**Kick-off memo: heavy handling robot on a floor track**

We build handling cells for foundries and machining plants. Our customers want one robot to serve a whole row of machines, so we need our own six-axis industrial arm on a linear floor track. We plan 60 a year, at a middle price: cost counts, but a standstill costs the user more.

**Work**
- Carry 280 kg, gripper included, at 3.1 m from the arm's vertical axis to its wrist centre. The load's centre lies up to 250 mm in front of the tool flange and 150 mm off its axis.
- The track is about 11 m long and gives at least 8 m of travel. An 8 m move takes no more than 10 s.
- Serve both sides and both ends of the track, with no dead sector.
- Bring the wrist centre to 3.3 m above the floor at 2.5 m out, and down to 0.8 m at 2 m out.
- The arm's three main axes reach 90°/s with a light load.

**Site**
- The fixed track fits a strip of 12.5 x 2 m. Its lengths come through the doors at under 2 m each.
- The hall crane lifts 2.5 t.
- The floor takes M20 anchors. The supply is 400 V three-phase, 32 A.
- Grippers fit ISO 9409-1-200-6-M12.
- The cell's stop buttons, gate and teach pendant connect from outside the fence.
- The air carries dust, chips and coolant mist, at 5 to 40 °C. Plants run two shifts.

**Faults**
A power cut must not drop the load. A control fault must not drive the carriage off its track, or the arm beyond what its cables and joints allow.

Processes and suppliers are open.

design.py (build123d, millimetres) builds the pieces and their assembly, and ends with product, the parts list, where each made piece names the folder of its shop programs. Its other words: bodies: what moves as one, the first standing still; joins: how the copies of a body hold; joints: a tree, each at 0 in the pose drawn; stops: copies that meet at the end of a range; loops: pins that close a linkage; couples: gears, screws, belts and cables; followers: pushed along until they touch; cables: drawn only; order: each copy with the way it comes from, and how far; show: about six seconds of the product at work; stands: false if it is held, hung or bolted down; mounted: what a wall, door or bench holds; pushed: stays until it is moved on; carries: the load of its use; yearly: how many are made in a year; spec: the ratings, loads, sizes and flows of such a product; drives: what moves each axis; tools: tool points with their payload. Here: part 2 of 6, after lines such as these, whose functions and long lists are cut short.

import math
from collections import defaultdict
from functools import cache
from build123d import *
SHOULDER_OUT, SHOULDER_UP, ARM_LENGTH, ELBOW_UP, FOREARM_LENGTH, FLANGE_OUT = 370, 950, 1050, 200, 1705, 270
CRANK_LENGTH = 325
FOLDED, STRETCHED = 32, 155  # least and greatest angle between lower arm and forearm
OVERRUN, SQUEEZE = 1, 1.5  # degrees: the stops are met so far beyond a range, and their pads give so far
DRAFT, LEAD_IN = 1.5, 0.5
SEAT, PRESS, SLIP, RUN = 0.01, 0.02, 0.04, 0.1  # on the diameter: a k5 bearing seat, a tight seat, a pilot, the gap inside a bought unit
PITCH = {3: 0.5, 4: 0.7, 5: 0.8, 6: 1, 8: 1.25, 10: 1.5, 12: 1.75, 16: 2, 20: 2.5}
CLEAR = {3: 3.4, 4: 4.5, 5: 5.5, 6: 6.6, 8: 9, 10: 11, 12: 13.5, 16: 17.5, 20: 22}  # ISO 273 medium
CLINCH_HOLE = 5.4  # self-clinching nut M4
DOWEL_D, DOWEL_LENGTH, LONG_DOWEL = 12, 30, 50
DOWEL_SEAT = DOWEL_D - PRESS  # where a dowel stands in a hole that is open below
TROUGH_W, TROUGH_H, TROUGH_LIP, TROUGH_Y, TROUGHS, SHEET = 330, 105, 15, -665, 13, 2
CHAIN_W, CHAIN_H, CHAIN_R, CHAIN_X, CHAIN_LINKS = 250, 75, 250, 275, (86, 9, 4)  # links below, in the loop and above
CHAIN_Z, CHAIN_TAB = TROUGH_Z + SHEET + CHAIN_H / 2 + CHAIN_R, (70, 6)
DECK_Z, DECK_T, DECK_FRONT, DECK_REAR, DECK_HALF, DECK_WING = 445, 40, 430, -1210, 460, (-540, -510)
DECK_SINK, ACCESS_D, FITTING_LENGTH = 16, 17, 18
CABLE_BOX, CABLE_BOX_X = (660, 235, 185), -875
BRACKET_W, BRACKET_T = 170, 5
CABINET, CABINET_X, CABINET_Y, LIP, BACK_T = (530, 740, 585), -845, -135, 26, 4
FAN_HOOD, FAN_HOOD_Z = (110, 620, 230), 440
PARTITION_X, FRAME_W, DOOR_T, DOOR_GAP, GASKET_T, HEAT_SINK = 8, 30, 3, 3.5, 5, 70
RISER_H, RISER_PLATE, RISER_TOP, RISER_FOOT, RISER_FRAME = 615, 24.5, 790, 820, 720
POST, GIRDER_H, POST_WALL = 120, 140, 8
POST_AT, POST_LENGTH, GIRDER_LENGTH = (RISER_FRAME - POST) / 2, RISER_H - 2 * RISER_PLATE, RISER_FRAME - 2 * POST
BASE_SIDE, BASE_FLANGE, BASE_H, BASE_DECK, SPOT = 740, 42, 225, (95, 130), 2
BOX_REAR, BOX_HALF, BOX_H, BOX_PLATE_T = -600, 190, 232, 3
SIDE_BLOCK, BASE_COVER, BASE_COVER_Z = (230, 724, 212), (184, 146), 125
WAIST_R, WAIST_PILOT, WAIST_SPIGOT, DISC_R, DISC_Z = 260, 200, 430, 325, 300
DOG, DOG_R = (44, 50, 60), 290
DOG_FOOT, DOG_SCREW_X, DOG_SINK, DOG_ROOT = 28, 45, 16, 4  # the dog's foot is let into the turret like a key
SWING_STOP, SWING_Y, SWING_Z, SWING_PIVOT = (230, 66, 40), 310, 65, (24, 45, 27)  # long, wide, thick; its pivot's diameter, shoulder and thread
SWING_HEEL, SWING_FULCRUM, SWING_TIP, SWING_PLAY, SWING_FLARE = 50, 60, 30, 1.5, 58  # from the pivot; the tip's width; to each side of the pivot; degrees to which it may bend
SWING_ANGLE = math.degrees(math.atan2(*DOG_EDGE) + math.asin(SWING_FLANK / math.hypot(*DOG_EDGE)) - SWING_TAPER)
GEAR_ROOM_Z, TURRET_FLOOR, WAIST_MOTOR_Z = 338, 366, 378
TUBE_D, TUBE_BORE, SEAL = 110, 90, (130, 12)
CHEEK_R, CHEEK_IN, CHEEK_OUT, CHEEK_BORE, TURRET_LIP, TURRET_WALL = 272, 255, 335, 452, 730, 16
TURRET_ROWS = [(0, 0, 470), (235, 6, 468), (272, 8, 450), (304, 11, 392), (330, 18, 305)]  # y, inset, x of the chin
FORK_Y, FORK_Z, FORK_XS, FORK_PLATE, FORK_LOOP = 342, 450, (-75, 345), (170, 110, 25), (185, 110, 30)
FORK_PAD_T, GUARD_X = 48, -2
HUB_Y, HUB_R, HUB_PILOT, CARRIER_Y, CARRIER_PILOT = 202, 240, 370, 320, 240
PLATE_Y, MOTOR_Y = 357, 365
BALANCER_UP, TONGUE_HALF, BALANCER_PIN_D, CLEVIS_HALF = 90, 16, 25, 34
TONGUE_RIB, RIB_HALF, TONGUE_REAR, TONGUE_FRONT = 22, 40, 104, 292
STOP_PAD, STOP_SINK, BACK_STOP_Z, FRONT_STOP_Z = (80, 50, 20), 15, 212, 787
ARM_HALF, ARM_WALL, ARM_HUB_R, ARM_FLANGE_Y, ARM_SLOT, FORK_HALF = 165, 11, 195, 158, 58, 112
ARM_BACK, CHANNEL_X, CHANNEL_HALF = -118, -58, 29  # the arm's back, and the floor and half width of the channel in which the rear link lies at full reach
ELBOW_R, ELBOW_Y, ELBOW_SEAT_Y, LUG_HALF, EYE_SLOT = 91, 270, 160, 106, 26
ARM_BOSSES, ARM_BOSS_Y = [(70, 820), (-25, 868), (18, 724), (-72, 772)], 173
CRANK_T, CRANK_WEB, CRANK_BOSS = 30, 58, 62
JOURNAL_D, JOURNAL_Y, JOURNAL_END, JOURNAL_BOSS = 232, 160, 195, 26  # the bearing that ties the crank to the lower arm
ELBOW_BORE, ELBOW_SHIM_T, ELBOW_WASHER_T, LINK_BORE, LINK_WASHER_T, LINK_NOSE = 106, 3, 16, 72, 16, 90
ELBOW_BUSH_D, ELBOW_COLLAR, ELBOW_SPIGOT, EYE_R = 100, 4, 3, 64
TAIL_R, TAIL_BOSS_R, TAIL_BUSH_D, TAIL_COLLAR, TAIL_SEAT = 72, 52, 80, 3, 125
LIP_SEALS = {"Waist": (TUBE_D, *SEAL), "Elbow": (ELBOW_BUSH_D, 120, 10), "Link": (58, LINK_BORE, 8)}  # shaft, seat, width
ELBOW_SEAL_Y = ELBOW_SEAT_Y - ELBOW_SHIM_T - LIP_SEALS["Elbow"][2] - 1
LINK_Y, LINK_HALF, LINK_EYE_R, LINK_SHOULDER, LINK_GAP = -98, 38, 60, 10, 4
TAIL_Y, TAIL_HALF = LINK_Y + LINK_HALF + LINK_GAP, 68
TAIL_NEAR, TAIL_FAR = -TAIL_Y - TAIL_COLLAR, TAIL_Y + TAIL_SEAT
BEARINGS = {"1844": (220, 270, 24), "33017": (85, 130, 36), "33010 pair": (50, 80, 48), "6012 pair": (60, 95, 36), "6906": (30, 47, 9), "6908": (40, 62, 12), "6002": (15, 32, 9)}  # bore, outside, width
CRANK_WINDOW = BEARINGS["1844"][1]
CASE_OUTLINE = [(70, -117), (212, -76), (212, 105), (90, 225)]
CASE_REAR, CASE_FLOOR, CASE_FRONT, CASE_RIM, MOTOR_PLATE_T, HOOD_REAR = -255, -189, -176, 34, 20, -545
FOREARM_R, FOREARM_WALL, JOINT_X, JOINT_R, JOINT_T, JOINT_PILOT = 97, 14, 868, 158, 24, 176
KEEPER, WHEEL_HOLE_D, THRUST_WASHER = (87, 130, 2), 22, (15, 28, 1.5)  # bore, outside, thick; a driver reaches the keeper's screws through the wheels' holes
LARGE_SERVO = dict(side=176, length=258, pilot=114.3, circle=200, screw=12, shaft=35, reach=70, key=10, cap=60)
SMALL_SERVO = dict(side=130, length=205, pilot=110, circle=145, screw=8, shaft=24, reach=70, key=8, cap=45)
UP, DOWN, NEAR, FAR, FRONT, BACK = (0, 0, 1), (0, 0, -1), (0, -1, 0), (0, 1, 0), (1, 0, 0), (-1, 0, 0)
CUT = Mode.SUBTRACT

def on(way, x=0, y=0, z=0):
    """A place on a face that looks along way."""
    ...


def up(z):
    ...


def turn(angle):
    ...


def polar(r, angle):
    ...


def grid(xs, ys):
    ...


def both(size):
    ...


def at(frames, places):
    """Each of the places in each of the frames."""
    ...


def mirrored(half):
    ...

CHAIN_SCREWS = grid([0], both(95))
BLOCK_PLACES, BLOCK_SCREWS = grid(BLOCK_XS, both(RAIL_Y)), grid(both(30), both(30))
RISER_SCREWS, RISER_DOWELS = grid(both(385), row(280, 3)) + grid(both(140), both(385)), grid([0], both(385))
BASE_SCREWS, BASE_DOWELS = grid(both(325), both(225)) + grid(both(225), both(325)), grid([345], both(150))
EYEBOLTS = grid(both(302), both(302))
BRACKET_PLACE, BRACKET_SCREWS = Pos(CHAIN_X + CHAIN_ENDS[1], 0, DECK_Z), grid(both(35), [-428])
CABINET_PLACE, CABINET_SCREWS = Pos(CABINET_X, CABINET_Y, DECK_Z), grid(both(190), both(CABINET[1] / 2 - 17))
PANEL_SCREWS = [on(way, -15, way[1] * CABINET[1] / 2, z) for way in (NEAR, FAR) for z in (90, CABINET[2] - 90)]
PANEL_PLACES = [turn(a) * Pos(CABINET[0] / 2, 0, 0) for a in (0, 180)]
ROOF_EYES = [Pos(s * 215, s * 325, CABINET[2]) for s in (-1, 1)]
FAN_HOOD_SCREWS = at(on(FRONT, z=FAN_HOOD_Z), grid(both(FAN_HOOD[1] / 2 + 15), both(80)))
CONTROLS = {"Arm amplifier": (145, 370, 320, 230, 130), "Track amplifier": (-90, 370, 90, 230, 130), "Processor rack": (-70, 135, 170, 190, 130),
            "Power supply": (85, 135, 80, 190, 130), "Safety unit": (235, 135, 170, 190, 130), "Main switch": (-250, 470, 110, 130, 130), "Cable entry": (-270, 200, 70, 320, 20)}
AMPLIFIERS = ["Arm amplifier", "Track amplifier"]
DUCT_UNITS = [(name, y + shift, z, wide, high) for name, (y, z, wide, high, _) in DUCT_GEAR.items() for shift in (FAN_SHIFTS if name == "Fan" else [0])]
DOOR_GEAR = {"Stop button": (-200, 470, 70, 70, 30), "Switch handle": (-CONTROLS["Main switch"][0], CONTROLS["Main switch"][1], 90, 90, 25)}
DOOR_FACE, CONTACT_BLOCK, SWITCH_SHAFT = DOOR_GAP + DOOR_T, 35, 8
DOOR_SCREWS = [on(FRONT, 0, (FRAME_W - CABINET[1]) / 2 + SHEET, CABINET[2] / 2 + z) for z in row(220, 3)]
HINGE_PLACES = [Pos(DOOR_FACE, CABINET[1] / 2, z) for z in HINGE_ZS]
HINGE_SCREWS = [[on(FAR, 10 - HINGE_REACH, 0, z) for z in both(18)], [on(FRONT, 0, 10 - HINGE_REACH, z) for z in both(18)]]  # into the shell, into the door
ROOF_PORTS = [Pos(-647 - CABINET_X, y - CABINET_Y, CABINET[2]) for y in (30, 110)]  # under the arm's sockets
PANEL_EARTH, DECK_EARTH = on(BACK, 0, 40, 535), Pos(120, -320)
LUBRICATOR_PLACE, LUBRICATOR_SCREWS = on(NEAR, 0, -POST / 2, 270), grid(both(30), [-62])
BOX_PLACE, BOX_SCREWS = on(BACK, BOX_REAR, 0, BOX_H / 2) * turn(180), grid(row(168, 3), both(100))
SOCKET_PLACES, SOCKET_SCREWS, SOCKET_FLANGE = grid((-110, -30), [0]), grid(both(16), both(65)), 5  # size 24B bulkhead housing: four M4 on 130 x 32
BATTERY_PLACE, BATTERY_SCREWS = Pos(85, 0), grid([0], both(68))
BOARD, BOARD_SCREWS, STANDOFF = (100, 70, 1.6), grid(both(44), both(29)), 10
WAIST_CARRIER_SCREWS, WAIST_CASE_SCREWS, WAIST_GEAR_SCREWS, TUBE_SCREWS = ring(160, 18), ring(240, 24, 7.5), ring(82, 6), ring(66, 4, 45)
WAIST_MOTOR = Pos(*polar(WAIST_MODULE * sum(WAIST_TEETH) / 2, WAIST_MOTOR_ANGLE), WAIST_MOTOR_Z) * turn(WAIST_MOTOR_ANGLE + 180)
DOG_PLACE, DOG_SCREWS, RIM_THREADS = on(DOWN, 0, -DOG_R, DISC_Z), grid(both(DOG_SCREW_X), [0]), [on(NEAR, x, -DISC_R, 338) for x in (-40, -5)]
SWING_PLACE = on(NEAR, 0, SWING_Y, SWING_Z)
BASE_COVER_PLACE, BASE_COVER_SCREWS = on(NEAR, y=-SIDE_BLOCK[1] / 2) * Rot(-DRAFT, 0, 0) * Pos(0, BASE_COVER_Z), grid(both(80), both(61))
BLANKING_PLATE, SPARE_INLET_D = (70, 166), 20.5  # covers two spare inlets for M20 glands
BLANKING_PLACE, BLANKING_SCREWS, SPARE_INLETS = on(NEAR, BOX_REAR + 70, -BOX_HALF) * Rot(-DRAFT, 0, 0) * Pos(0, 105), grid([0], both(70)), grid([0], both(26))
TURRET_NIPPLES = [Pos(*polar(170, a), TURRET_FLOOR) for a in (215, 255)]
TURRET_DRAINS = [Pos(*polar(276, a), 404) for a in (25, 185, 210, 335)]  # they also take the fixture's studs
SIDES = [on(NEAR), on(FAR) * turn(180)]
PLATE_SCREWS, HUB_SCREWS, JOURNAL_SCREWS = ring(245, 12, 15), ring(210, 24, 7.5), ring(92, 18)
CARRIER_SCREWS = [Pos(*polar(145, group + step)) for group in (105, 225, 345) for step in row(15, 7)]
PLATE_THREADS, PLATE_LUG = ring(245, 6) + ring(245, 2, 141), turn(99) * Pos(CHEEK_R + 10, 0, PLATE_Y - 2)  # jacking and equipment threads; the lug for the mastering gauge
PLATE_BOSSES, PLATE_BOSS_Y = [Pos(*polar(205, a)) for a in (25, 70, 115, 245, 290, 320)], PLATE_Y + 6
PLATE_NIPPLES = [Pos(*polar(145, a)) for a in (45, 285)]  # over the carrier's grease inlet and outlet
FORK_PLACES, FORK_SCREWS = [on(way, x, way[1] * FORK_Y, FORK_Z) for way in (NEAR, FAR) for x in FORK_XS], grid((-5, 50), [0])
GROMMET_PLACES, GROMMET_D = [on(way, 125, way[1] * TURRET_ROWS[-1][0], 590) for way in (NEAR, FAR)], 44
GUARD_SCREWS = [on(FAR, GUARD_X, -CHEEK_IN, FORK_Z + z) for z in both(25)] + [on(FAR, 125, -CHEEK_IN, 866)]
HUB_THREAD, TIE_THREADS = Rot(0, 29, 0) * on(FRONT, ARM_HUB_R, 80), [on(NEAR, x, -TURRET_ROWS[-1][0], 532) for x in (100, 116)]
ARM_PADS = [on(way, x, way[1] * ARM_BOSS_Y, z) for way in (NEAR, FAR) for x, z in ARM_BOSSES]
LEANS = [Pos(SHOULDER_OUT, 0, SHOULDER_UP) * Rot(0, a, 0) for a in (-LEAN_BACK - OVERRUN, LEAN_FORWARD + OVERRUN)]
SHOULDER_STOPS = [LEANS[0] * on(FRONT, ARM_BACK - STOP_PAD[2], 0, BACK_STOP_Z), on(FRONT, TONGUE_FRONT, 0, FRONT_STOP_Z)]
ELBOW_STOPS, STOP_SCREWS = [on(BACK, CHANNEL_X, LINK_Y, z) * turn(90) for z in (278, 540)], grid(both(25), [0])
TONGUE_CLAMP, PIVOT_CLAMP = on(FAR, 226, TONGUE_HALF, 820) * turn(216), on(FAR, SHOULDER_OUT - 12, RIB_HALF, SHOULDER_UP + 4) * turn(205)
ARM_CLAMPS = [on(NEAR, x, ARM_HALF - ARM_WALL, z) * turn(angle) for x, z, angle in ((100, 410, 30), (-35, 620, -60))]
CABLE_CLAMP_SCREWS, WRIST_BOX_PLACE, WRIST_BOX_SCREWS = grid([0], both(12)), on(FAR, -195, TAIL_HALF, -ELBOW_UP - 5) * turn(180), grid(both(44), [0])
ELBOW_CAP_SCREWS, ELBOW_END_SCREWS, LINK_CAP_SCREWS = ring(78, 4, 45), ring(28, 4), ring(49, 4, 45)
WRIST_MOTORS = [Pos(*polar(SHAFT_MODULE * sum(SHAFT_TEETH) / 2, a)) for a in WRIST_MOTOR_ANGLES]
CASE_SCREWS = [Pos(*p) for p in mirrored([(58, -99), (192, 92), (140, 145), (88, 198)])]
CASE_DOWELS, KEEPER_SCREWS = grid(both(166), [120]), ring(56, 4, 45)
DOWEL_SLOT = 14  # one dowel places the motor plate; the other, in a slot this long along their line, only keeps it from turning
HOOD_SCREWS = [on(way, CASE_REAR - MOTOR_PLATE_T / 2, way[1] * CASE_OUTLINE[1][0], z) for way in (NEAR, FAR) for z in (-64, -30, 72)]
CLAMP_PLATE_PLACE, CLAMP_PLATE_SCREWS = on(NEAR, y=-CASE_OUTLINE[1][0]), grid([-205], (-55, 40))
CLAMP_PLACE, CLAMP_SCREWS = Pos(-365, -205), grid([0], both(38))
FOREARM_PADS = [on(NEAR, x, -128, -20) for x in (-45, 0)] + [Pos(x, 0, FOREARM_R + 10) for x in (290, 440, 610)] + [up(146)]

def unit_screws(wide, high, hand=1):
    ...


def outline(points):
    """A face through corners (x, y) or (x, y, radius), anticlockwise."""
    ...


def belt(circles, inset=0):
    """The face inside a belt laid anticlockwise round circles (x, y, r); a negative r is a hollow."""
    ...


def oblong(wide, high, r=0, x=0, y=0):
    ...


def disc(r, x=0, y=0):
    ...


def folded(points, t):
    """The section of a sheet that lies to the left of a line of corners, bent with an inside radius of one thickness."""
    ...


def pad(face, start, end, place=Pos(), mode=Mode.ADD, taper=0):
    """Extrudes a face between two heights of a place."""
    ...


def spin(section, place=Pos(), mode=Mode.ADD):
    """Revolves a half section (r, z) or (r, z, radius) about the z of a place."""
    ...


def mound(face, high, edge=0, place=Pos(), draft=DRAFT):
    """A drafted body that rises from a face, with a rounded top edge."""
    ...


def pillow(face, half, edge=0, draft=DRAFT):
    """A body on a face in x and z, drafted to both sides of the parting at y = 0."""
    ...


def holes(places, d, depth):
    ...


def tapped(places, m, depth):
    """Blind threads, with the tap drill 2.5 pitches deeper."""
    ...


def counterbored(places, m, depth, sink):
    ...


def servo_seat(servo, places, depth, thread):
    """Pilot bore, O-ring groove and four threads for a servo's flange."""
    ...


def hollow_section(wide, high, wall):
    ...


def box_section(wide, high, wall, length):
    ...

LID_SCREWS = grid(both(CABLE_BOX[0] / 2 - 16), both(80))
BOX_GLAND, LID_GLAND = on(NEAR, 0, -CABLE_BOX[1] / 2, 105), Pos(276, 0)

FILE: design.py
@cache
def make_cable_box_lid():
    with BuildPart() as lid:
        pad(oblong(*CABLE_BOX[:2], 4), -SHEET, 0)
        pad(oblong(400, 150, 10, 30), -SHEET, 0, mode=CUT)
        holes(LID_SCREWS, CLEAR[4], SHEET)
        holes([LID_GLAND], GROMMET_D, SHEET)
    return lid.part


CHAIN_TOP = CHAIN_Z + CHAIN_R - CHAIN_H / 2


@cache
def make_chain_bracket():
    high = CHAIN_TOP - DECK_Z
    with BuildPart() as bracket:
        line = [(TROUGH_Y - CHAIN_W / 2, high - BRACKET_T), (-DECK_HALF, high - BRACKET_T), (-DECK_HALF, 0), (-RISER_FOOT / 2 - 3, 0)]
        pad(folded(line, BRACKET_T), *both(BRACKET_W / 2), on(FRONT))
        holes(at(up(BRACKET_T), BRACKET_SCREWS), CLEAR[8], BRACKET_T)
        holes(at(Pos(0, TROUGH_Y, high), CHAIN_SCREWS), CLEAR[8], BRACKET_T)
    return bracket.part


# ================================================================ cabinet
CABINET_PORTS = [on(FRONT, 0, y, z) for y, z in ((-235, 160), (-305, 160), (-305, 70), (305, 160), (305, 70))]


@cache
def make_cabinet_shell():
    deep, wide, high = CABINET
    with BuildPart() as shell:
        pad(folded(mirrored([(wide / 2 - LIP - 2, 0), (wide / 2, 0), (wide / 2, high)]), SHEET), *both(deep / 2), on(FRONT))
        holes(at(up(SHEET), CABINET_SCREWS), CLEAR[8], SHEET)
        holes(at(PANEL_PLACES[0], PANEL_SCREWS), CLEAR[4], SHEET)
        holes(at(at(PANEL_PLACES[1], HINGE_PLACES), HINGE_SCREWS[0]), CLINCH_HOLE, SHEET)
        holes(ROOF_EYES, CLEAR[8], SHEET)
        holes(ROOF_PORTS, GROMMET_D, SHEET)
        for way in (NEAR, FAR):
            with BuildSketch(on(way, 110, way[1] * wide / 2, high / 2)):
                with GridLocations(115, 22, 2, 18):
                    SlotOverall(80, 9)
            extrude(amount=-SHEET, mode=CUT)
    return shell.part


def cabinet_section(inset, r=SHEET):
    return oblong(CABINET[1] - 2 * inset, CABINET[2] - 2 * inset, r, y=CABINET[2] / 2)


def unit_holes(units, x=0):
    for y, z, wide, high, *_ in units:
        holes(at(on(FRONT, x, y, z), unit_screws(wide, high)), CLEAR[6], BACK_T)


@cache
def make_cabinet_floor():
    long = CABINET[0] / 2 + PARTITION_X
    with BuildPart() as floor:
        pad(oblong(long, CABINET[1] - 2 * LIP - 4, x=PARTITION_X - long / 2), 0, SHEET)
    return floor.part


@cache
def make_cabinet_partition():
    """Carries all the 400 V gear; the amplifiers' heat sinks reach through it into the duct."""
    with BuildPart() as wall:
        pad(cabinet_section(SHEET), -BACK_T, 0, on(FRONT))
        unit_holes(CONTROLS.values())
        for name in AMPLIFIERS + ["Cable entry"]:
            y, z, wide, high, _ = CONTROLS[name]
            pad(oblong(wide - 24, high - 44, 4, y, z), -BACK_T, 0, on(FRONT), CUT)
        holes([PANEL_EARTH * up(BACK_T)], 6, BACK_T)
    return wall.part


@cache
def make_door_frame():
    with BuildPart() as frame:
        pad(cabinet_section(SHEET), -BACK_T, 0, on(FRONT))
        pad(cabinet_section(SHEET + FRAME_W, 6), -BACK_T, 0, on(FRONT), CUT)
        holes(DOOR_SCREWS, 5, BACK_T)
    return frame.part


@cache
def make_door_gasket():
    """Drawn free; the door squeezes it by 30%."""
    with BuildPart() as gasket:
        pad(cabinet_section(SHEET + 5, 6), 0, GASKET_T, on(FRONT))
        pad(cabinet_section(FRAME_W - 3, 6), 0, GASKET_T, on(FRONT), CUT)
        holes(at(DOOR_SCREWS, [up(GASKET_T)]), CLEAR[6], GASKET_T)
    return gasket.part


@cache
def make_cabinet_door():
    """Hangs on two hinges, and carries only the 24 V stop button and the main switch's handle."""
    outside = Pos(DOOR_FACE, 0)
    with BuildPart() as door:
        pad(oblong(CABINET[1], CABINET[2] - 4, 4, y=CABINET[2] / 2 + 2), DOOR_GAP, DOOR_FACE, on(FRONT))
        unit_holes(DOOR_GEAR.values(), DOOR_FACE)
        holes([on(FRONT, DOOR_FACE, y, z) for y, z, *_ in DOOR_GEAR.values()], 22.5, DOOR_T)  # IEC 60947-5-1 D22
        holes(at(outside, DOOR_SCREWS), CLEAR[6], DOOR_T)
        holes(at(HINGE_PLACES, HINGE_SCREWS[1]), 4, DOOR_T)
        holes([outside * PANEL_EARTH * up(DOOR_T)], 6, DOOR_T)
    return door.part


@cache
def make_cabinet_back():
    half = CABINET[1] / 2 - SHEET
    with BuildPart() as back:
        pad(folded([(-LIP, -half), (0, -half), (0, half), (-LIP, half)], BACK_T), 2.5 * SHEET, CABINET[2] - 2.5 * SHEET)
        holes(at(PANEL_SCREWS, [up(-SHEET)]), 4, BACK_T)
        holes([PANEL_EARTH * up(BACK_T)], 6, BACK_T)
        unit_holes(size for _, *size in DUCT_UNITS)
        holes([on(FRONT, 0, y, z) for name, y, z, *_ in DUCT_UNITS if name == "Fan"], 112, BACK_T)
        holes(CABINET_PORTS, GROMMET_D, BACK_T)
        holes(FAN_HOOD_SCREWS, 4, BACK_T)
    return back.part


@cache
def make_fan_hood():
    """Open below; its top is a flap of the same sheet."""
    deep, wide, high = FAN_HOOD
    with BuildPart() as hood:
        line = [(SHEET, -wide / 2 - LIP), (SHEET, -wide / 2), (deep, -wide / 2), (deep, wide / 2), (SHEET, wide / 2), (SHEET, wide / 2 + LIP)]
        pad(folded(line, SHEET), -high / 2, high / 2 - 2.5 * SHEET, up(FAN_HOOD_Z))
        pad(folded([(deep, 0), (deep, high / 2), (1, high / 2)], SHEET), *both(wide / 2 - 2.5 * SHEET), on(NEAR, z=FAN_HOOD_Z))
        holes(at(FAN_HOOD_SCREWS, [up(SHEET)]), CLEAR[4], SHEET)
    return hood.part


# ================================================================ riser
RISER_WINDOW = 440
POST_PLACES = grid(both(POST_AT), both(POST_AT))


def riser_plate(side):
    pad(oblong(side, side, 8), -RISER_PLATE, 0)
    pad(oblong(RISER_WINDOW, RISER_WINDOW, 40), -RISER_PLATE, 0, mode=CUT)


@cache
def make_riser_foot():
    with BuildPart() as plate:
        riser_plate(RISER_FOOT)
        holes(RISER_SCREWS, CLEAR[16], RISER_PLATE)
        holes(RISER_DOWELS, DOWEL_D, RISER_PLATE)
        holes(POST_PLACES, CLEAR[8], RISER_PLATE)  # vents
        holes([p for p in at(BLOCK_PLACES, BLOCK_SCREWS) if max(map(abs, p.position)) < RISER_FOOT / 2], ACCESS_D, RISER_PLATE)  # over the runner blocks' screws
    return plate.part


@cache
def make_riser_top():
    with BuildPart() as plate:
        riser_plate(RISER_TOP)
        holes(BASE_SCREWS, 20, RISER_PLATE)
        holes(BASE_DOWELS, DOWEL_SEAT, RISER_PLATE)
    return plate.part


@cache
def make_riser_post():
    with BuildPart() as post:
        pad(hollow_section(POST, POST, POST_WALL), 0, POST_LENGTH)
        holes(at(LUBRICATOR_PLACE, LUBRICATOR_SCREWS), 8, POST_WALL)
    return post.part


@cache
def make_riser_girder():
    with BuildPart() as girder:
        add(box_section(POST, GIRDER_H, POST_WALL, GIRDER_LENGTH))
        holes([on(FAR, y=POST / 2)], CLEAR[8], POST_WALL)  # vent
    return girder.part


# ================================================================ the arm's plates and covers
@cache
def make_connector_plate():
    with BuildPart() as plate:
        pad(oblong(2 * BOX_HALF - 20, BOX_H - 12, 8), 0, BOX_PLATE_T)
        top = up(BOX_PLATE_T)
        holes(at(top, BOX_SCREWS + at(BATTERY_PLACE, BATTERY_SCREWS)), CLEAR[6], BOX_PLATE_T)
        holes(at(at(top, SOCKET_PLACES), SOCKET_SCREWS), 4, BOX_PLATE_T)
        for place in SOCKET_PLACES:
            pad(oblong(35, 108, 3), 0, BOX_PLATE_T, place, CUT)  # size 24B industrial connector
        holes(at(top * BATTERY_PLACE, BOARD_SCREWS), 4.2, BOX_PLATE_T)
        holes([top * BATTERY_PLACE * Pos(0, 48)], 14, BOX_PLATE_T)
    return plate.part


@cache
def make_battery_board():
    with BuildPart() as board:
        pad(oblong(*BOARD[:2]), 0, BOARD[2])
        holes(at(up(BOARD[2]), BOARD_SCREWS), 3.2, BOARD[2])
    return board.part


@cache
def make_fork_plate():
    with BuildPart() as plate:
        pad(oblong(*FORK_PLATE[:2], 4), 0, FORK_PLATE[2])
        holes(at(up(FORK_PLATE[2]), FORK_SCREWS), CLEAR[16], FORK_PLATE[2])
    return plate.part


@cache
def make_fork_loop():
    long, high, thick = FORK_LOOP
    with BuildPart() as loop:
        pad(outline([(0, -high / 2), (long, -high / 2, 16), (long, high / 2, 16), (0, high / 2)]), 0, thick)
        pad(oblong(140, 52, 20, long - 98), 0, thick, mode=CUT)
    return loop.part


def dog_foot(inset=0):
    return belt([(x, 0, DOG[1] / 2) for x in both(DOG_SCREW_X)], inset)


def dog_blank(stock=0):
    end = DOG_SCREW_X + DOG[1] / 2 + stock
    with BuildPart() as tee:
        pad(outline(mirrored([(end, -DOG_FOOT - stock), (end, 0), (DOG[0] / 2, 0, DOG_ROOT), (DOG[0] / 2, DOG[2])])), *both(DOG[1] / 2), on(NEAR))
    return tee.part


@cache
def make_waist_dog():
    """A post under the turret's rim that meets the swing stop. At 170 kN its root bears 490 MPa, its pocket's end 110, and a screw at most 106 of its 152 kN."""
    with BuildPart() as dog:
        add(dog_blank())
        pad(Face(dog_foot(-DOG[1]).outer_wire(), [dog_foot(RUN / 2).outer_wire()]), -DOG_FOOT, 0, mode=CUT)
        counterbored(DOG_SCREWS, 16, DOG_FOOT, DOG_SINK)
    return dog.part


def swing_blank():
    long, wide, thick = SWING_STOP
    with BuildPart() as lever:
        pad(outline(mirrored([(wide / 2, -SWING_HEEL, 3), (wide / 2, SWING_FULCRUM), (SWING_TIP / 2, long, 3)])), 0, thick)
    return lever.part


@cache
def make_swing_stop():
    """It hangs on a slot, so that fulcrum and heel bear on the base and the pivot is spared."""
    with BuildPart() as lever:
        add(swing_blank())
        pad(belt([(x, 0, SWING_PIVOT[0] / 2) for x in both(SWING_PLAY)]), 0, SWING_STOP[2], mode=CUT)
    return lever.part


@cache
def make_blanking_plate():
    with BuildPart() as cover:
        pad(oblong(*BLANKING_PLATE, 6), 0, BOX_PLATE_T)
        holes(at(up(BOX_PLATE_T), BLANKING_SCREWS), CLEAR[6], BOX_PLATE_T)
    return cover.part


@cache
def make_base_cover():
    with BuildPart() as cover:
        pad(oblong(*BASE_COVER, 6), 0, BOX_PLATE_T)
        holes(at(up(BOX_PLATE_T), BASE_COVER_SCREWS), CLEAR[6], BOX_PLATE_T)
    return cover.part


GUARD_T = 5


@cache
def make_motor_guard():
    with BuildPart() as guard:
        pad(folded([(-125, -322), (-48, -322), (-48, -CHEEK_IN), (85, -CHEEK_IN)], GUARD_T), 600, 885)
        pad(oblong(50, 190, 0, -5, 510), CHEEK_IN - GUARD_T, CHEEK_IN, on(NEAR))
        pad(oblong(60, 65, 0, 110, 852.5), CHEEK_IN - GUARD_T, CHEEK_IN, on(NEAR))  # upper tab
        holes(at(GUARD_SCREWS, [up(GUARD_T)]), CLEAR[8], GUARD_T)
        holes([on(FRONT, -48, -290, 810)], 18, GUARD_T)
    return guard.part


@cache
def make_motor_plate():
    """Carries the three wrist motors; its z points to the rear."""
    with BuildPart() as plate:
        pad(case_outline(SHEET), -MOTOR_PLATE_T, 0)
        servo_seat(SMALL_SERVO, WRIST_MOTORS, MOTOR_PLATE_T, 14)
        holes([on(DOWN, z=-MOTOR_PLATE_T)], *BEARINGS["6002"][1:])
        holes([on(DOWN, z=-MOTOR_PLATE_T)], 27, 12)
        counterbored(CASE_SCREWS, 10, MOTOR_PLATE_T, 11)
        holes(CASE_DOWELS[:1], DOWEL_D, MOTOR_PLATE_T)
        with BuildSketch(CASE_DOWELS[1]):
            SlotOverall(DOWEL_SLOT, DOWEL_D)
        extrude(amount=-MOTOR_PLATE_T, mode=CUT)
        tapped(at(MOTOR_PLATE.inverse(), at(HOOD_SCREWS, [up(-SHEET)])), 4, 10)
    return plate.part


MOTOR_PLATE = on(BACK, CASE_REAR - MOTOR_PLATE_T) * turn(180)


@cache
def make_motor_hood():
    with BuildPart() as hood:
        pad(folded(mirrored(CASE_OUTLINE[1:]), SHEET), HOOD_REAR, CASE_REAR - 1, on(FRONT))
        holes(HOOD_SCREWS, CLEAR[4], SHEET)
    return hood.part


@cache
def make_hood_back():
    with BuildPart() as back:
        pad(outline([(*p, 2 * SHEET) for p in mirrored(CASE_OUTLINE[1:])]), -SHEET, 0)
        with BuildSketch(Pos(0, 40)):
            with GridLocations(115, 22, 3, 7):  # vents
                SlotOverall(80, 9)
        extrude(amount=-SHEET, mode=CUT)
    return back.part


CLAMP_PLATE_T, DRESS_HOLES = 8, grid((-258, -190), [-174])


@cache
def make_clamp_plate():
    with BuildPart() as plate:
        corners = [(-185, 60), (-228, 60), (-228, -140), (-315, -140), (-325, -155), (-410, -155), (-410, -255), (-325, -255), (-315, -283), (-130, -283), (-130, -140), (-185, -110)]
        pad(outline([(*c, 6) for c in corners]), 0, CLAMP_PLATE_T)
        holes(at(up(CLAMP_PLATE_T), CLAMP_PLATE_SCREWS + at(CLAMP_PLACE, CLAMP_SCREWS) + DRESS_HOLES), CLEAR[8], CLAMP_PLATE_T)
    return plate.part


# ================================================================ base and turret
@cache
def base_body():
    with BuildPart() as body:
        add(mound(oblong(BASE_SIDE, BASE_SIDE, 35), BASE_FLANGE, 5))
        spin([(0, 0), (330, 0), (328, BASE_FLANGE - 2), (311, BASE_FLANGE + 2, 12), (303, 165, 110), (WAIST_R + 6, BASE_H, 6), (0, BASE_H)])
        add(mound(oblong(330, 2 * BOX_HALF, 18, x=BOX_REAR + 155), BOX_H, 8))  # connector box
        add(mound(oblong(200, 2 * BOX_HALF - 30, 18, x=-240), BOX_H - 22, 8))
        add(mound(oblong(*SIDE_BLOCK[:2], 22), SIDE_BLOCK[2], 10))
        add(mound(oblong(20, 58, 3, BASE_SIDE / 2 - 7), BASE_FLANGE - 6, 2))  # datum pad
    return body.part


@cache
def base_room():
    """The room under the deck, and the cable tunnel to the connector box"""
    with BuildPart() as room:
        add(mound(oblong(198, 2 * 346, 12), 196, 6))
        pad(oblong(170, 2 * BOX_HALF - 66, 12, -255), 12, 194)
        pad(disc(260), 0, BASE_H, mode=CUT)
        spin([(0, -1), (298, -1), (289, 150, 60), (266, 198, 6), (250, 198, 6), (247, BASE_DECK[0], 14), (0, BASE_DECK[0])])
        pad(oblong(2 * BOX_HALF - 70, BOX_H - 60, 20), -30, 1, BOX_PLACE)
        pad(oblong(2 * BOX_HALF - 36, BOX_H - 24, 14), -272, -20, BOX_PLACE)
        pad(oblong(130, 96, 15), -25, 1, BASE_COVER_PLACE)  # hand hole
        _, wide, thick = SWING_STOP
        pad(oblong(SIDE_BLOCK[0] + 50, 2 * SWING_Z + 20, 12), -40, thick + 2, SWING_PLACE, CUT)  # the swing stop's block
        pad(oblong(SIDE_BLOCK[0], BASE_H, y=BASE_H / 2), -40, 0, SWING_PLACE, CUT)  # whose back rises to the risers
        heel, fulcrum = (tuple((turn(a) * Pos(wide / 2 + gap, z)).position)[:2] for a, gap, z in ((SWING_ANGLE, 0.5, -95), (-SWING_ANGLE, 0, SWING_FULCRUM)))
        x, z = (a + b for a, b in zip(fulcrum, polar(120, 90 - SWING_FLARE)))
        pad(outline(mirrored([heel, (wide / 2 / math.cos(math.radians(SWING_ANGLE)), 0, 40), (*fulcrum, 20), (x, z), (x, BASE_H)])), 0, thick + 2, SWING_PLACE)  # and its pocket
    return room.part


BASE_WELL = [(0, BASE_DECK[1] - 6), (229, BASE_DECK[1] - 6, 8), (233, BASE_H + 10), (0, BASE_H + 10)]
BASE_SEAT_R = 200


@cache
def make_base():
    with BuildPart() as base:
        add(base_body())
        split(bisect_by=Plane.YZ.offset(BOX_REAR))
        add(base_room(), mode=CUT)
        spin(BASE_WELL, mode=CUT)
        pad(disc(BASE_SEAT_R), BASE_DECK[1] - 7, BASE_DECK[1], taper=10)
        holes([up(BASE_DECK[1])], WAIST_PILOT, 6)
        holes([up(BASE_DECK[1])], TUBE_D + 1, BASE_DECK[1])
        under = on(DOWN, z=BASE_DECK[0])
        holes([under], 156, SPOT)
        tapped(at(under * up(-SPOT), TUBE_SCREWS), 6, 14)
        counterbored(at(under, WAIST_CARRIER_SCREWS), 16, 40, SPOT)
        counterbored(at(up(BASE_FLANGE), BASE_SCREWS), 20, BASE_FLANGE, 15)
        holes(at(up(BASE_FLANGE), EYEBOLTS), 20, BASE_FLANGE)
        holes(at(up(BASE_FLANGE), BASE_DOWELS), DOWEL_D, BASE_FLANGE)
        tapped(at(BOX_PLACE, BOX_SCREWS), 6, 12)
        tapped(at(BASE_COVER_PLACE, BASE_COVER_SCREWS), 6, 11)
        holes(at(BLANKING_PLACE, BLANKING_SCREWS), 6, 20)
        holes(at(BLANKING_PLACE, SPARE_INLETS), SPARE_INLET_D, 20)
        holes([SWING_PLACE], 20, SIDE_BLOCK[1] / 2 - SWING_Y)
    return base.part


def turret_shell(wall=0):
    """The turret's bucket, or with a wall the room in it."""
    def section(y, inset, chin):
        circles = [(-125, 425, 52), (chin, 445, 72), (SHOULDER_OUT, SHOULDER_UP, CHEEK_R - 4), (-45, 590, -52), (-125, 482, 52)]
        return on(NEAR, y=-y * (1 - wall / TURRET_ROWS[-1][0])) * belt(circles, inset + wall * (1 + y / 1000))

    with BuildPart() as shell:
        loft([section(*r) for r in TURRET_ROWS[:2]], ruled=True)
        loft([section(*r) for r in TURRET_ROWS[1:]])
        mirror(about=Plane.XZ)
    return shell.part


def cheeks(half=CHEEK_OUT):
    return pillow(disc(CHEEK_R + 9, SHOULDER_OUT, SHOULDER_UP), half)


def fork_pads():
    return [pillow(oblong(FORK_PLATE[0] + 14, FORK_PLATE[1] + 6, 22, x, FORK_Z), FORK_Y) for x in FORK_XS]


TURRET_DISC = [(DISC_R, 356, 8), (292, 370, 6), (288, 404), (0, 404)]
KEEL, KEEL_HALF = [(470, 443, 68), (540, 404, 28), (552, 570, 14)], 110


@cache
def turret_body(stock=0):
    with BuildPart() as body:
        add(turret_shell())
        add(cheeks(CHEEK_OUT + stock))
        add(fork_pads())
        add(pillow(belt(KEEL), KEEL_HALF, 12))  # keel on the front of the chin
        spin([(0, DISC_Z - stock), (DISC_R, DISC_Z - stock)] + TURRET_DISC)
    return body.part

def tongue():
    """The balancer's anchor, which also carries the shoulder's stops. Its I section takes 8.5 kNm at each swing"""
    shelf = [(p.X, p.Z) for p in ((SHOULDER_STOPS[0] * Pos(0, y)).position for y in (-60, 28))]
    ribbed = outline([(TONGUE_REAR, 338), (330, 338), (TONGUE_FRONT, 745, 100), (TONGUE_FRONT, 835, 50), (416, 940, 40), (408, 1000, 25), (280, 1000, 25), (*shelf[0], 40), shelf[1]])
    web = offset(ribbed, -TONGUE_RIB, mode=Mode.PRIVATE).face()
    with BuildPart() as blade:
        pad(ribbed, *both(RIB_HALF), on(NEAR))
        pad(web, TONGUE_HALF, RIB_HALF, on(NEAR), CUT)
        pad((web - disc(64, SHOULDER_OUT - 18, SHOULDER_UP + 28)).face(), -RIB_HALF, -TONGUE_HALF, on(NEAR), CUT)  # leaves the pivot clamp's seat
        pad(belt([(310, 975, 25), (378, 975, 30), (SHOULDER_OUT, SHOULDER_UP + BALANCER_UP, 32)]), *both(TONGUE_HALF), on(NEAR))
    return blade.part


@cache
def turret_room(stock=0):
    """Everything that the core keeps free: the bucket, and the gap between the cheeks"""
    with BuildPart() as room:
        add(turret_shell(TURRET_WALL))
        add(pillow(belt(KEEL[:2] + [(530, 570, 30)], TURRET_WALL), KEEL_HALF - TURRET_WALL, 8))  # the keel is hollow
        for boss, inside in ((cheeks(), CHEEK_IN), *[(fork, FORK_Y - FORK_PAD_T) for fork in fork_pads()]):
            add(boss - Box(2000, 2 * inside, 3000, mode=Mode.PRIVATE), mode=CUT)
        pad(oblong(24, 76, 11, GUARD_X, FORK_Z), CHEEK_IN, FORK_Y, on(NEAR), CUT)
        spin([(257, DISC_Z - 10), (311, DISC_Z - 10), (309, 344, 6), (259, 356, 6)])  # groove under the rim
        pad(oblong(190, 110), -70, stock, DOG_PLACE, CUT)
        pad(outline([(-230, 412), (100, 412), (100, TURRET_LIP), (700, TURRET_LIP), (700, 1280), (-230, 1280)]), -CHEEK_IN, CHEEK_IN, on(NEAR))
        spin([(0, TURRET_FLOOR), (244, TURRET_FLOOR, 10), (248, 420), (0, 420)])
        pad(oblong(196, 196, 20), -15, stock, WAIST_MOTOR, CUT)  # motor pad
        pad(oblong(200, 200, 22), stock, 45, WAIST_MOTOR)
        pad(disc(84), TURRET_FLOOR - 1, WAIST_MOTOR_Z + stock, mode=CUT)  # seal boss
        add(tongue(), mode=CUT)
        for angle in both(22):
            pad(oblong(38, 80, 6, 251), HUB_Y + 10, CHEEK_IN + 1, on(FAR, SHOULDER_OUT, 0, SHOULDER_UP) * turn(angle), CUT)  # lugs on the far cheek
    return room.part


@cache
def make_turret():
    with BuildPart() as turret:
        add(turret_body())
        add(turret_room(), mode=CUT)
        under = on(DOWN, z=DISC_Z)
        holes([under], WAIST_SPIGOT, 8)
        holes([under], WAIST_SPIGOT - 12, GEAR_ROOM_Z - DISC_Z)
        tapped(at(under, WAIST_CASE_SCREWS), 12, 28)
        pad(dog_foot(), -DOG_FOOT, 0, DOG_PLACE, CUT)
        tapped(at(DOG_PLACE * up(-DOG_FOOT), DOG_SCREWS), 16, 26)
        tapped(RIM_THREADS, 6, 12)
        tapped(at(SHOULDER_STOPS, STOP_SCREWS), 8, 14)
        holes(at(TONGUE_CLAMP, CABLE_CLAMP_SCREWS), CLEAR[6], 2 * TONGUE_HALF)
        holes(at(PIVOT_CLAMP, CABLE_CLAMP_SCREWS), CLEAR[6], RIB_HALF + TONGUE_HALF)
        holes([up(WAIST_MOTOR_Z)], TUBE_D + 6, 50)
        holes([up(WAIST_MOTOR_Z)], *SEAL)
        servo_seat(LARGE_SERVO, [WAIST_MOTOR], 45, 22)
        holes(TURRET_NIPPLES, 8, TURRET_FLOOR - GEAR_ROOM_Z)
        holes(TURRET_DRAINS, CLEAR[10], 60)
        faces = at(at(Pos(SHOULDER_OUT, 0, SHOULDER_UP), SIDES), [up(CHEEK_OUT)])
        holes(faces, CHEEK_BORE, CHEEK_OUT - CHEEK_IN)
        tapped(at(faces, PLATE_SCREWS), 16, 34)
        holes([on(NEAR, SHOULDER_OUT, -TONGUE_HALF, SHOULDER_UP + BALANCER_UP)], BALANCER_PIN_D, 2 * TONGUE_HALF)
        holes(at(FORK_PLACES, FORK_SCREWS), 16, 32)
        holes(at(FORK_PLACES, FORK_SCREWS), 16 - PITCH[16], FORK_PAD_T)
        holes(GROMMET_PLACES, GROMMET_D, TURRET_WALL)
        holes(TIE_THREADS, 6, TURRET_WALL)
        tapped(GUARD_SCREWS, 8, 18)
    return turret.part


SHOULDER_PLATE = [(0, CARRIER_Y), (CHEEK_BORE / 2 - RUN, CARRIER_Y), (CHEEK_BORE / 2 - RUN, CHEEK_OUT), (CHEEK_R - 1, CHEEK_OUT),
                  (CHEEK_R - 2, PLATE_Y, 5), (128, PLATE_Y, 3), (124, MOTOR_Y), (0, MOTOR_Y)]


def plate_bosses():
    high = PLATE_LUG.position.Z - CHEEK_OUT
    lug = mound(belt([(0, 0, 16), (-34, 30, 8), (-34, -30, 8)]), high, 2, PLATE_LUG * up(-high))
    return [lug] + [mound(disc(16), PLATE_BOSS_Y - PLATE_Y, 0, up(PLATE_Y) * place, 25) for place in PLATE_BOSSES]


@cache
def make_shoulder_plate():
    with BuildPart() as plate:
        spin(SHOULDER_PLATE)
        add(plate_bosses())
        holes([on(DOWN, z=CARRIER_Y)], CARRIER_PILOT, 6)
        servo_seat(LARGE_SERVO, [up(MOTOR_Y)], MOTOR_Y - CARRIER_Y, 22)
        counterbored(at(up(PLATE_Y), PLATE_SCREWS + CARRIER_SCREWS), 16, PLATE_Y - CARRIER_Y, SPOT)
        holes(at(up(PLATE_Y), PLATE_NIPPLES + PLATE_THREADS), 8, PLATE_Y - CARRIER_Y)
        tapped(at(up(PLATE_BOSS_Y), PLATE_BOSSES), 8, 14)
        tapped([PLATE_LUG], 6, 12)
    return plate.part


# ================================================================ lower arm, crank and link
ARM_OUTLINE = [(0, 0, ARM_HUB_R), (-300, 545, 514), (0, ARM_LENGTH, 86), (186, 800, 304), (-178, 183, -60)]


def arm_section(inset=0):
    return belt(ARM_OUTLINE, inset)


def elbow_bosses(half=ELBOW_Y):
    return pillow(disc(ELBOW_R + 7, 0, ARM_LENGTH), half)


@cache
def arm_body(stock=0):
    with BuildPart() as body:
        add(pillow(arm_section(), ARM_HALF, 22))
        add(elbow_bosses(ELBOW_Y + stock))
        spin([(150, ARM_FLANGE_Y), (HUB_R, ARM_FLANGE_Y, 3), (HUB_R - 1, HUB_Y + stock), (150, HUB_Y + stock)], SIDES[1])
        for place in ARM_PADS:
            pad(disc(19), ARM_HALF - 10 - ARM_BOSS_Y, 0, place, taper=15)  # equipment bosses
    return body.part


ARM_WINDOWS = [(NEAR, 140), (FAR, 280)]  # the core's prints, and the way to the balancer's pin
FORK_CHEEK = [(ARM_HALF, 680), (ARM_HALF, ARM_LENGTH), (FORK_HALF - 2, ARM_LENGTH), (FORK_HALF - 2, 885)]  # y, z: the side wall thickens to carry 87 kN from rear link and balancer


@cache
def arm_room():
    with BuildPart() as room:
        add(pillow(arm_section(ARM_WALL), ARM_HALF - ARM_WALL, 12))
        add(elbow_bosses(), mode=CUT)
        spin([(0, JOURNAL_Y - JOURNAL_BOSS), (JOURNAL_D / 2, JOURNAL_Y - JOURNAL_BOSS), (ARM_HUB_R - 10, ARM_HALF), (0, ARM_HALF)], SIDES[0], CUT)
        pad(outline([(100, 890), (160, 790), (160, 890)]), *both(ARM_HALF), on(NEAR), CUT)  # bead along the fork's crotch
        for side in both(1):
            pad(outline([(side * y, z) for y, z in FORK_CHEEK]), *both(HUB_R), on(FRONT), CUT)
        # The channel's walls keep the box closed. Between them and the side wall stand only the wall round the crank's web and a rib at the upper stop pad
        floor, outer = CHANNEL_X + ARM_WALL, CHANNEL_HALF + ARM_WALL - LINK_Y
        pad(oblong(110, 530, 14, floor - 55, 415), ARM_SLOT, outer, on(NEAR), CUT)
        for wall in (outline([(-130, 131), (floor, 176), (floor, 328, 40), (-130, 405)]), oblong(110, ARM_WALL, 0, floor - 55, ELBOW_STOPS[1].position.Z)):
            pad(wall, outer, ARM_HALF, on(NEAR), CUT)
        eye, striker = polar(CRANK_LENGTH, 90 + FOLDED - OVERRUN - SQUEEZE), LEANS[1].inverse() * SHOULDER_STOPS[1] * up(STOP_PAD[2])
        pad(disc(LINK_EYE_R + 6 + ARM_WALL, *eye), 32, ARM_HALF, on(NEAR), CUT)
        pad(oblong(52, 110, 8, ARM_BACK, BACK_STOP_Z - 15), -ARM_HALF, ARM_SLOT, on(NEAR), CUT)  # two cross bars meet the shoulder's stop pads
        pad(oblong(2 * ARM_HALF, 60, y=-5), 0, 45, striker, CUT)
        pad(oblong(2 * ARM_SLOT, 90), -40, 0, striker)
        channel = [(-220, -210), (CHANNEL_X, -210), (CHANNEL_X, 770, 30), (-100, 830, 30), (-100, 980), (-220, 980)]
        pad(outline(channel), *[y - LINK_Y for y in both(CHANNEL_HALF)], on(NEAR))  # for the rear link
        pad(oblong(160, 340, 4, CHANNEL_X - 80, -40), ARM_SLOT - 1, -LINK_Y, on(NEAR))
        pad(disc(LINK_EYE_R + 6, *eye), 43, 146, on(NEAR))  # for its lower eye, folded
        pad(outline([(-130, 146), (CHANNEL_X - 2, 184), (CHANNEL_X - 2, 325, 40), (-130, 390)]), HUB_Y - CRANK_BOSS - 2, ARM_HALF + 1, on(NEAR))  # and for the crank's web
        x, z = polar(CRANK_LENGTH, 90 + STRETCHED + OVERRUN + SQUEEZE)
        pad(disc(LINK_EYE_R + 6, x, ARM_LENGTH + z), 0, 152, on(NEAR))  # for its upper eye and the forearm's tail, stretched
        pad(disc(TAIL_R + 6, x, ARM_LENGTH + z), -FORK_HALF, -LINK_Y, on(NEAR))
        pad(outline([(-170, 730), (0, 730, 30), (20, 890, 30), (200, 890), (200, 1190), (-170, 1190)]), -FORK_HALF, FORK_HALF, on(NEAR))
        slot = Rot(0, -51, 0) * on(FRONT) * oblong(2 * ARM_SLOT, 90, 0, 0, -ARM_HUB_R)
        revolve(slot, Axis.Y, 199)  # for the balancer's anchor and the harness
    return room.part


@cache
def make_lower_arm():
    with BuildPart() as arm:
        add(arm_body())
        add(arm_room(), mode=CUT)
        for way, d in ARM_WINDOWS:
            holes([on(way, y=way[1] * HUB_Y)], d, 80)
        hub = SIDES[1] * up(HUB_Y)
        holes([hub], HUB_PILOT, 7)
        tapped(at(hub, HUB_SCREWS[:12]), 12, 30)
        holes(at(hub, HUB_SCREWS[12:]), 12, HUB_Y - ARM_FLANGE_Y)
        holes([SIDES[0] * up(ARM_HALF)], JOURNAL_D, ARM_HALF - JOURNAL_Y)
        holes(at(SIDES[0] * up(JOURNAL_Y), JOURNAL_SCREWS), 12, JOURNAL_BOSS)
        ears = at(at(up(ARM_LENGTH), SIDES), [up(ELBOW_Y)])
        holes(ears, ELBOW_BORE, ELBOW_Y)
        holes(ears, BEARINGS["33017"][1], ELBOW_Y - ELBOW_SEAT_Y)
        holes(ears, LIP_SEALS["Elbow"][1], ELBOW_Y - ELBOW_SEAL_Y)
        tapped(at(ears, ELBOW_CAP_SCREWS), 8, 18)
        holes(ARM_PADS, 10, 18)
        holes(ARM_PADS, 10 - PITCH[10], ARM_BOSS_Y - FORK_HALF + 2)
        holes(at(ELBOW_STOPS, STOP_SCREWS), 8, ARM_WALL)
        tapped([HUB_THREAD], 8, 14)
        holes(at(ARM_CLAMPS, CABLE_CLAMP_SCREWS), CLEAR[6], ARM_WALL)
    return arm.part


CRANK_OUTLINE = [(0, 0, HUB_R), (-CRANK_LENGTH, 0, 62)]
# The rear link pulls 89 beside the plate; a web round the arm's hub keeps that to 110 MPa at full reach and 300 at peak torque
WEB_OUTLINE, WEB_SCREWS = [(-CRANK_LENGTH, 0, 60), (-146, -162, 18), (0, 0, -ARM_HUB_R - 3), (-215, 28, 16), (-292, 57, 30)], HUB_SCREWS[11:16]


def crank_body(stock=0):
    with BuildPart() as body:
        pad(belt(CRANK_OUTLINE), HUB_Y - CRANK_T, HUB_Y + stock, taper=DRAFT)
        add(mound(belt([(x, -y, r) for x, y, r in WEB_OUTLINE[::-1]]), CRANK_WEB - CRANK_T, 5, on(DOWN, z=HUB_Y - CRANK_T), 3))
        pad(disc(48, -CRANK_LENGTH), 0, CRANK_BOSS - CRANK_WEB + stock, on(DOWN, z=HUB_Y - CRANK_WEB), taper=15)
    return body.part


@cache
def make_crank():
    """Its z runs out from the middle of the arm, like the shoulder plate's."""
    with BuildPart() as crank:
        add(crank_body())
        holes([up(HUB_Y)], HUB_PILOT, 7)
        holes([up(HUB_Y)], CRANK_WINDOW, CRANK_T)
        holes(at(up(HUB_Y), HUB_SCREWS), 12, CRANK_T)
        tapped(at(up(HUB_Y), WEB_SCREWS), 12, CRANK_T)
        holes([Pos(-CRANK_LENGTH, 0, HUB_Y)], BEARINGS["33010 pair"][0], CRANK_BOSS)
    return crank.part


LINK_EYES = [on(FAR, y=LINK_HALF), on(NEAR, 0, -LINK_HALF, ARM_LENGTH)]


def link_body(half=LINK_HALF):
    with BuildPart() as body:
        add(pillow(belt([(0, 0, 40), (-44, 150, 100), (-44, ARM_LENGTH - 150, 100), (0, ARM_LENGTH, 40)]), 24, 10))
        add([pillow(disc(LINK_EYE_R, 0, z), half) for z in (0, ARM_LENGTH)])
        add(pillow(oblong(LINK_NOSE + 66, 80, 5, LINK_NOSE / 2 - 33), 25, 3))  # the nose meets a stop pad when the arm is folded
    return body.part


@cache
def make_rear_link():
    with BuildPart() as link:
        add(link_body())
        holes(LINK_EYES, BEARINGS["33010 pair"][1], 2 * LINK_HALF - LINK_SHOULDER)
        holes(LINK_EYES, LINK_BORE, 2 * LINK_HALF)
        tapped(at(LINK_EYES, LINK_CAP_SCREWS), 6, 16)
    return link.part


# ================================================================ forearm
def case_outline(inset=0, r=12):
    return offset(outline([(*p, r) for p in mirrored(CASE_OUTLINE)]), -inset, mode=Mode.PRIVATE).face() if inset else outline([(*p, r) for p in mirrored(CASE_OUTLINE)])


FOREARM_SKIN = [(0, CASE_FRONT - 20), (116, CASE_FRONT - 20), (116, -20, 300), (FOREARM_R + 2, 260, 600), (FOREARM_R, 780, 120), (108, JOINT_X - JOINT_T - 8, 14),
                (JOINT_R, JOINT_X - JOINT_T, 3)]
HUMP_ROWS = [(CASE_FRONT - 5, 152, 42), (-110, 138, 30), (-30, 124, 20), (90, 100, 3)]  # x, radius, z
LUG_OUTLINE = [(0, -ELBOW_UP, 82), (206, -205, -120), (222, -34, 34), (-150, -20, 50), (-150, -70, 45)]
TAIL_OUTLINE = [(-CRANK_LENGTH, -ELBOW_UP, TAIL_R), (0, -ELBOW_UP, 74), (-150, -120, 40), (-205, -108, 9), (-244, -112, -26)]
LUG_ROOM = [(-86, -144, 22), (0, -ELBOW_UP, -80), (72, -138, 14), (206, -205, -134), (222, -34, 20), (-124, -30, 36), (-124, -80, 36)]
TAIL_ROOM = [(-205, -190, 22), (-125, -134, 30)]
TAIL_FACES = [on(NEAR, -CRANK_LENGTH, -TAIL_NEAR, -ELBOW_UP), on(FAR, -CRANK_LENGTH, TAIL_FAR, -ELBOW_UP)]


def tail(stock):
    """The rear link pulls beside the tail, so this is solid round the pin and flares into gear case and lug on the link's side: 48 MPa at full reach and 135 at peak torque"""
    with BuildPart() as lever:
        add(pillow(belt(TAIL_OUTLINE), TAIL_HALF, 6))
        split(bisect_by=Plane.XZ, keep=Keep.BOTTOM)
        add(mound(belt(TAIL_OUTLINE), LUG_HALF - 10, 6, on(NEAR)))
        spin([(0, -1), (TAIL_R + 2, -1, 36), (TAIL_R + 84, LUG_HALF - TAIL_NEAR), (0, LUG_HALF - TAIL_NEAR)], TAIL_FACES[0], CUT)  # room for the link's eye
        pad(outline([(-300, -156), (-300, -300), (-10, -300), (-170, -216, 60)]), TAIL_HALF, LUG_HALF, on(NEAR), CUT, -30)  # and for its shank, folded
        for face in TAIL_FACES:
            pad(disc(TAIL_BOSS_R), -1, stock, face, taper=15)
    return lever.part


@cache
def forearm_body(stock=0):
    with BuildPart() as body:
        spin(FOREARM_SKIN + [(JOINT_R, JOINT_X + stock), (0, JOINT_X + stock)], on(FRONT))
        pad(case_outline(), CASE_REAR - stock, CASE_FRONT, on(FRONT))
        loft([on(FRONT, x) * disc(r, 0, z) for x, r, z in HUMP_ROWS])
        add(pillow(belt(LUG_OUTLINE), LUG_HALF - 4, 16))
        add(pillow(disc(66, 0, -ELBOW_UP), LUG_HALF + stock))  # hubs
        add(tail(stock))
        for place in FOREARM_PADS:
            pad(disc(24), -30, 0, place, taper=15)  # equipment bosses
        for place in WRIST_MOTORS[1:]:
            add(mound(disc(27), 50, 16, on(FRONT, CASE_FRONT - 1) * place, 4))  # swellings in front of the side pinions
        add(pillow(oblong(JOINT_T - 3, 36, 4, JOINT_X - JOINT_T / 2, -134), 76))  # the flat on which the forearm rests in its cradle
    return body.part


@cache
def forearm_room(stock=0):
    """The gear room and the way of the three shafts"""
    with BuildPart() as room:
        inner = FOREARM_R - FOREARM_WALL
        spin([(0, CASE_REAR - 10), (98, CASE_REAR - 10), (98, CASE_FLOOR, 4), (42, CASE_FLOOR), (42, -160), (94, -150, 20), (98, -20, 100), (inner, 260, 300), (inner, JOINT_X + 10), (0, JOINT_X + 10)], on(FRONT))
        loft([on(FRONT, max(x, -160)) * disc(r - FOREARM_WALL - 4 * (x < -160), 0, z) for x, r, z in HUMP_ROWS])
        add(pillow(belt(LUG_ROOM), LUG_HALF - 20, 10))
        add(pillow(belt(TAIL_ROOM), TAIL_HALF - 30, 14))
        pad(belt(EYE_ROOM[:2], -FOREARM_WALL - 1), *both(EYE_SLOT + FOREARM_WALL), on(NEAR), CUT)  # closes the tail over the balancer's slot
        spin([(42, -170), (64, -170), (62, -143, 4), (42, -143)], on(FRONT), CUT)  # bearing boss
        pad(case_outline(CASE_RIM, CASE_RIM + 12), CASE_REAR - 10, CASE_FLOOR, on(FRONT))
        for place in WRIST_MOTORS:
            pad(belt([(0, 0, 60), (place.position.X, place.position.Y, 56)]), CASE_REAR - 10, CASE_FLOOR, on(FRONT))
        spin([(42, -1), (KEEPER[1] / 2 + 2, -1), (KEEPER[1] / 2 + 1, stock), (42, stock)], on(BACK, CASE_FLOOR), CUT)  # the keeper's seat
    return room.part


EYE_ROOM = [(0, -ELBOW_UP, EYE_R + 4), (-300, -ELBOW_UP - 95, 25), (200, -ELBOW_UP - 125, 40)]  # for the balancer's eye
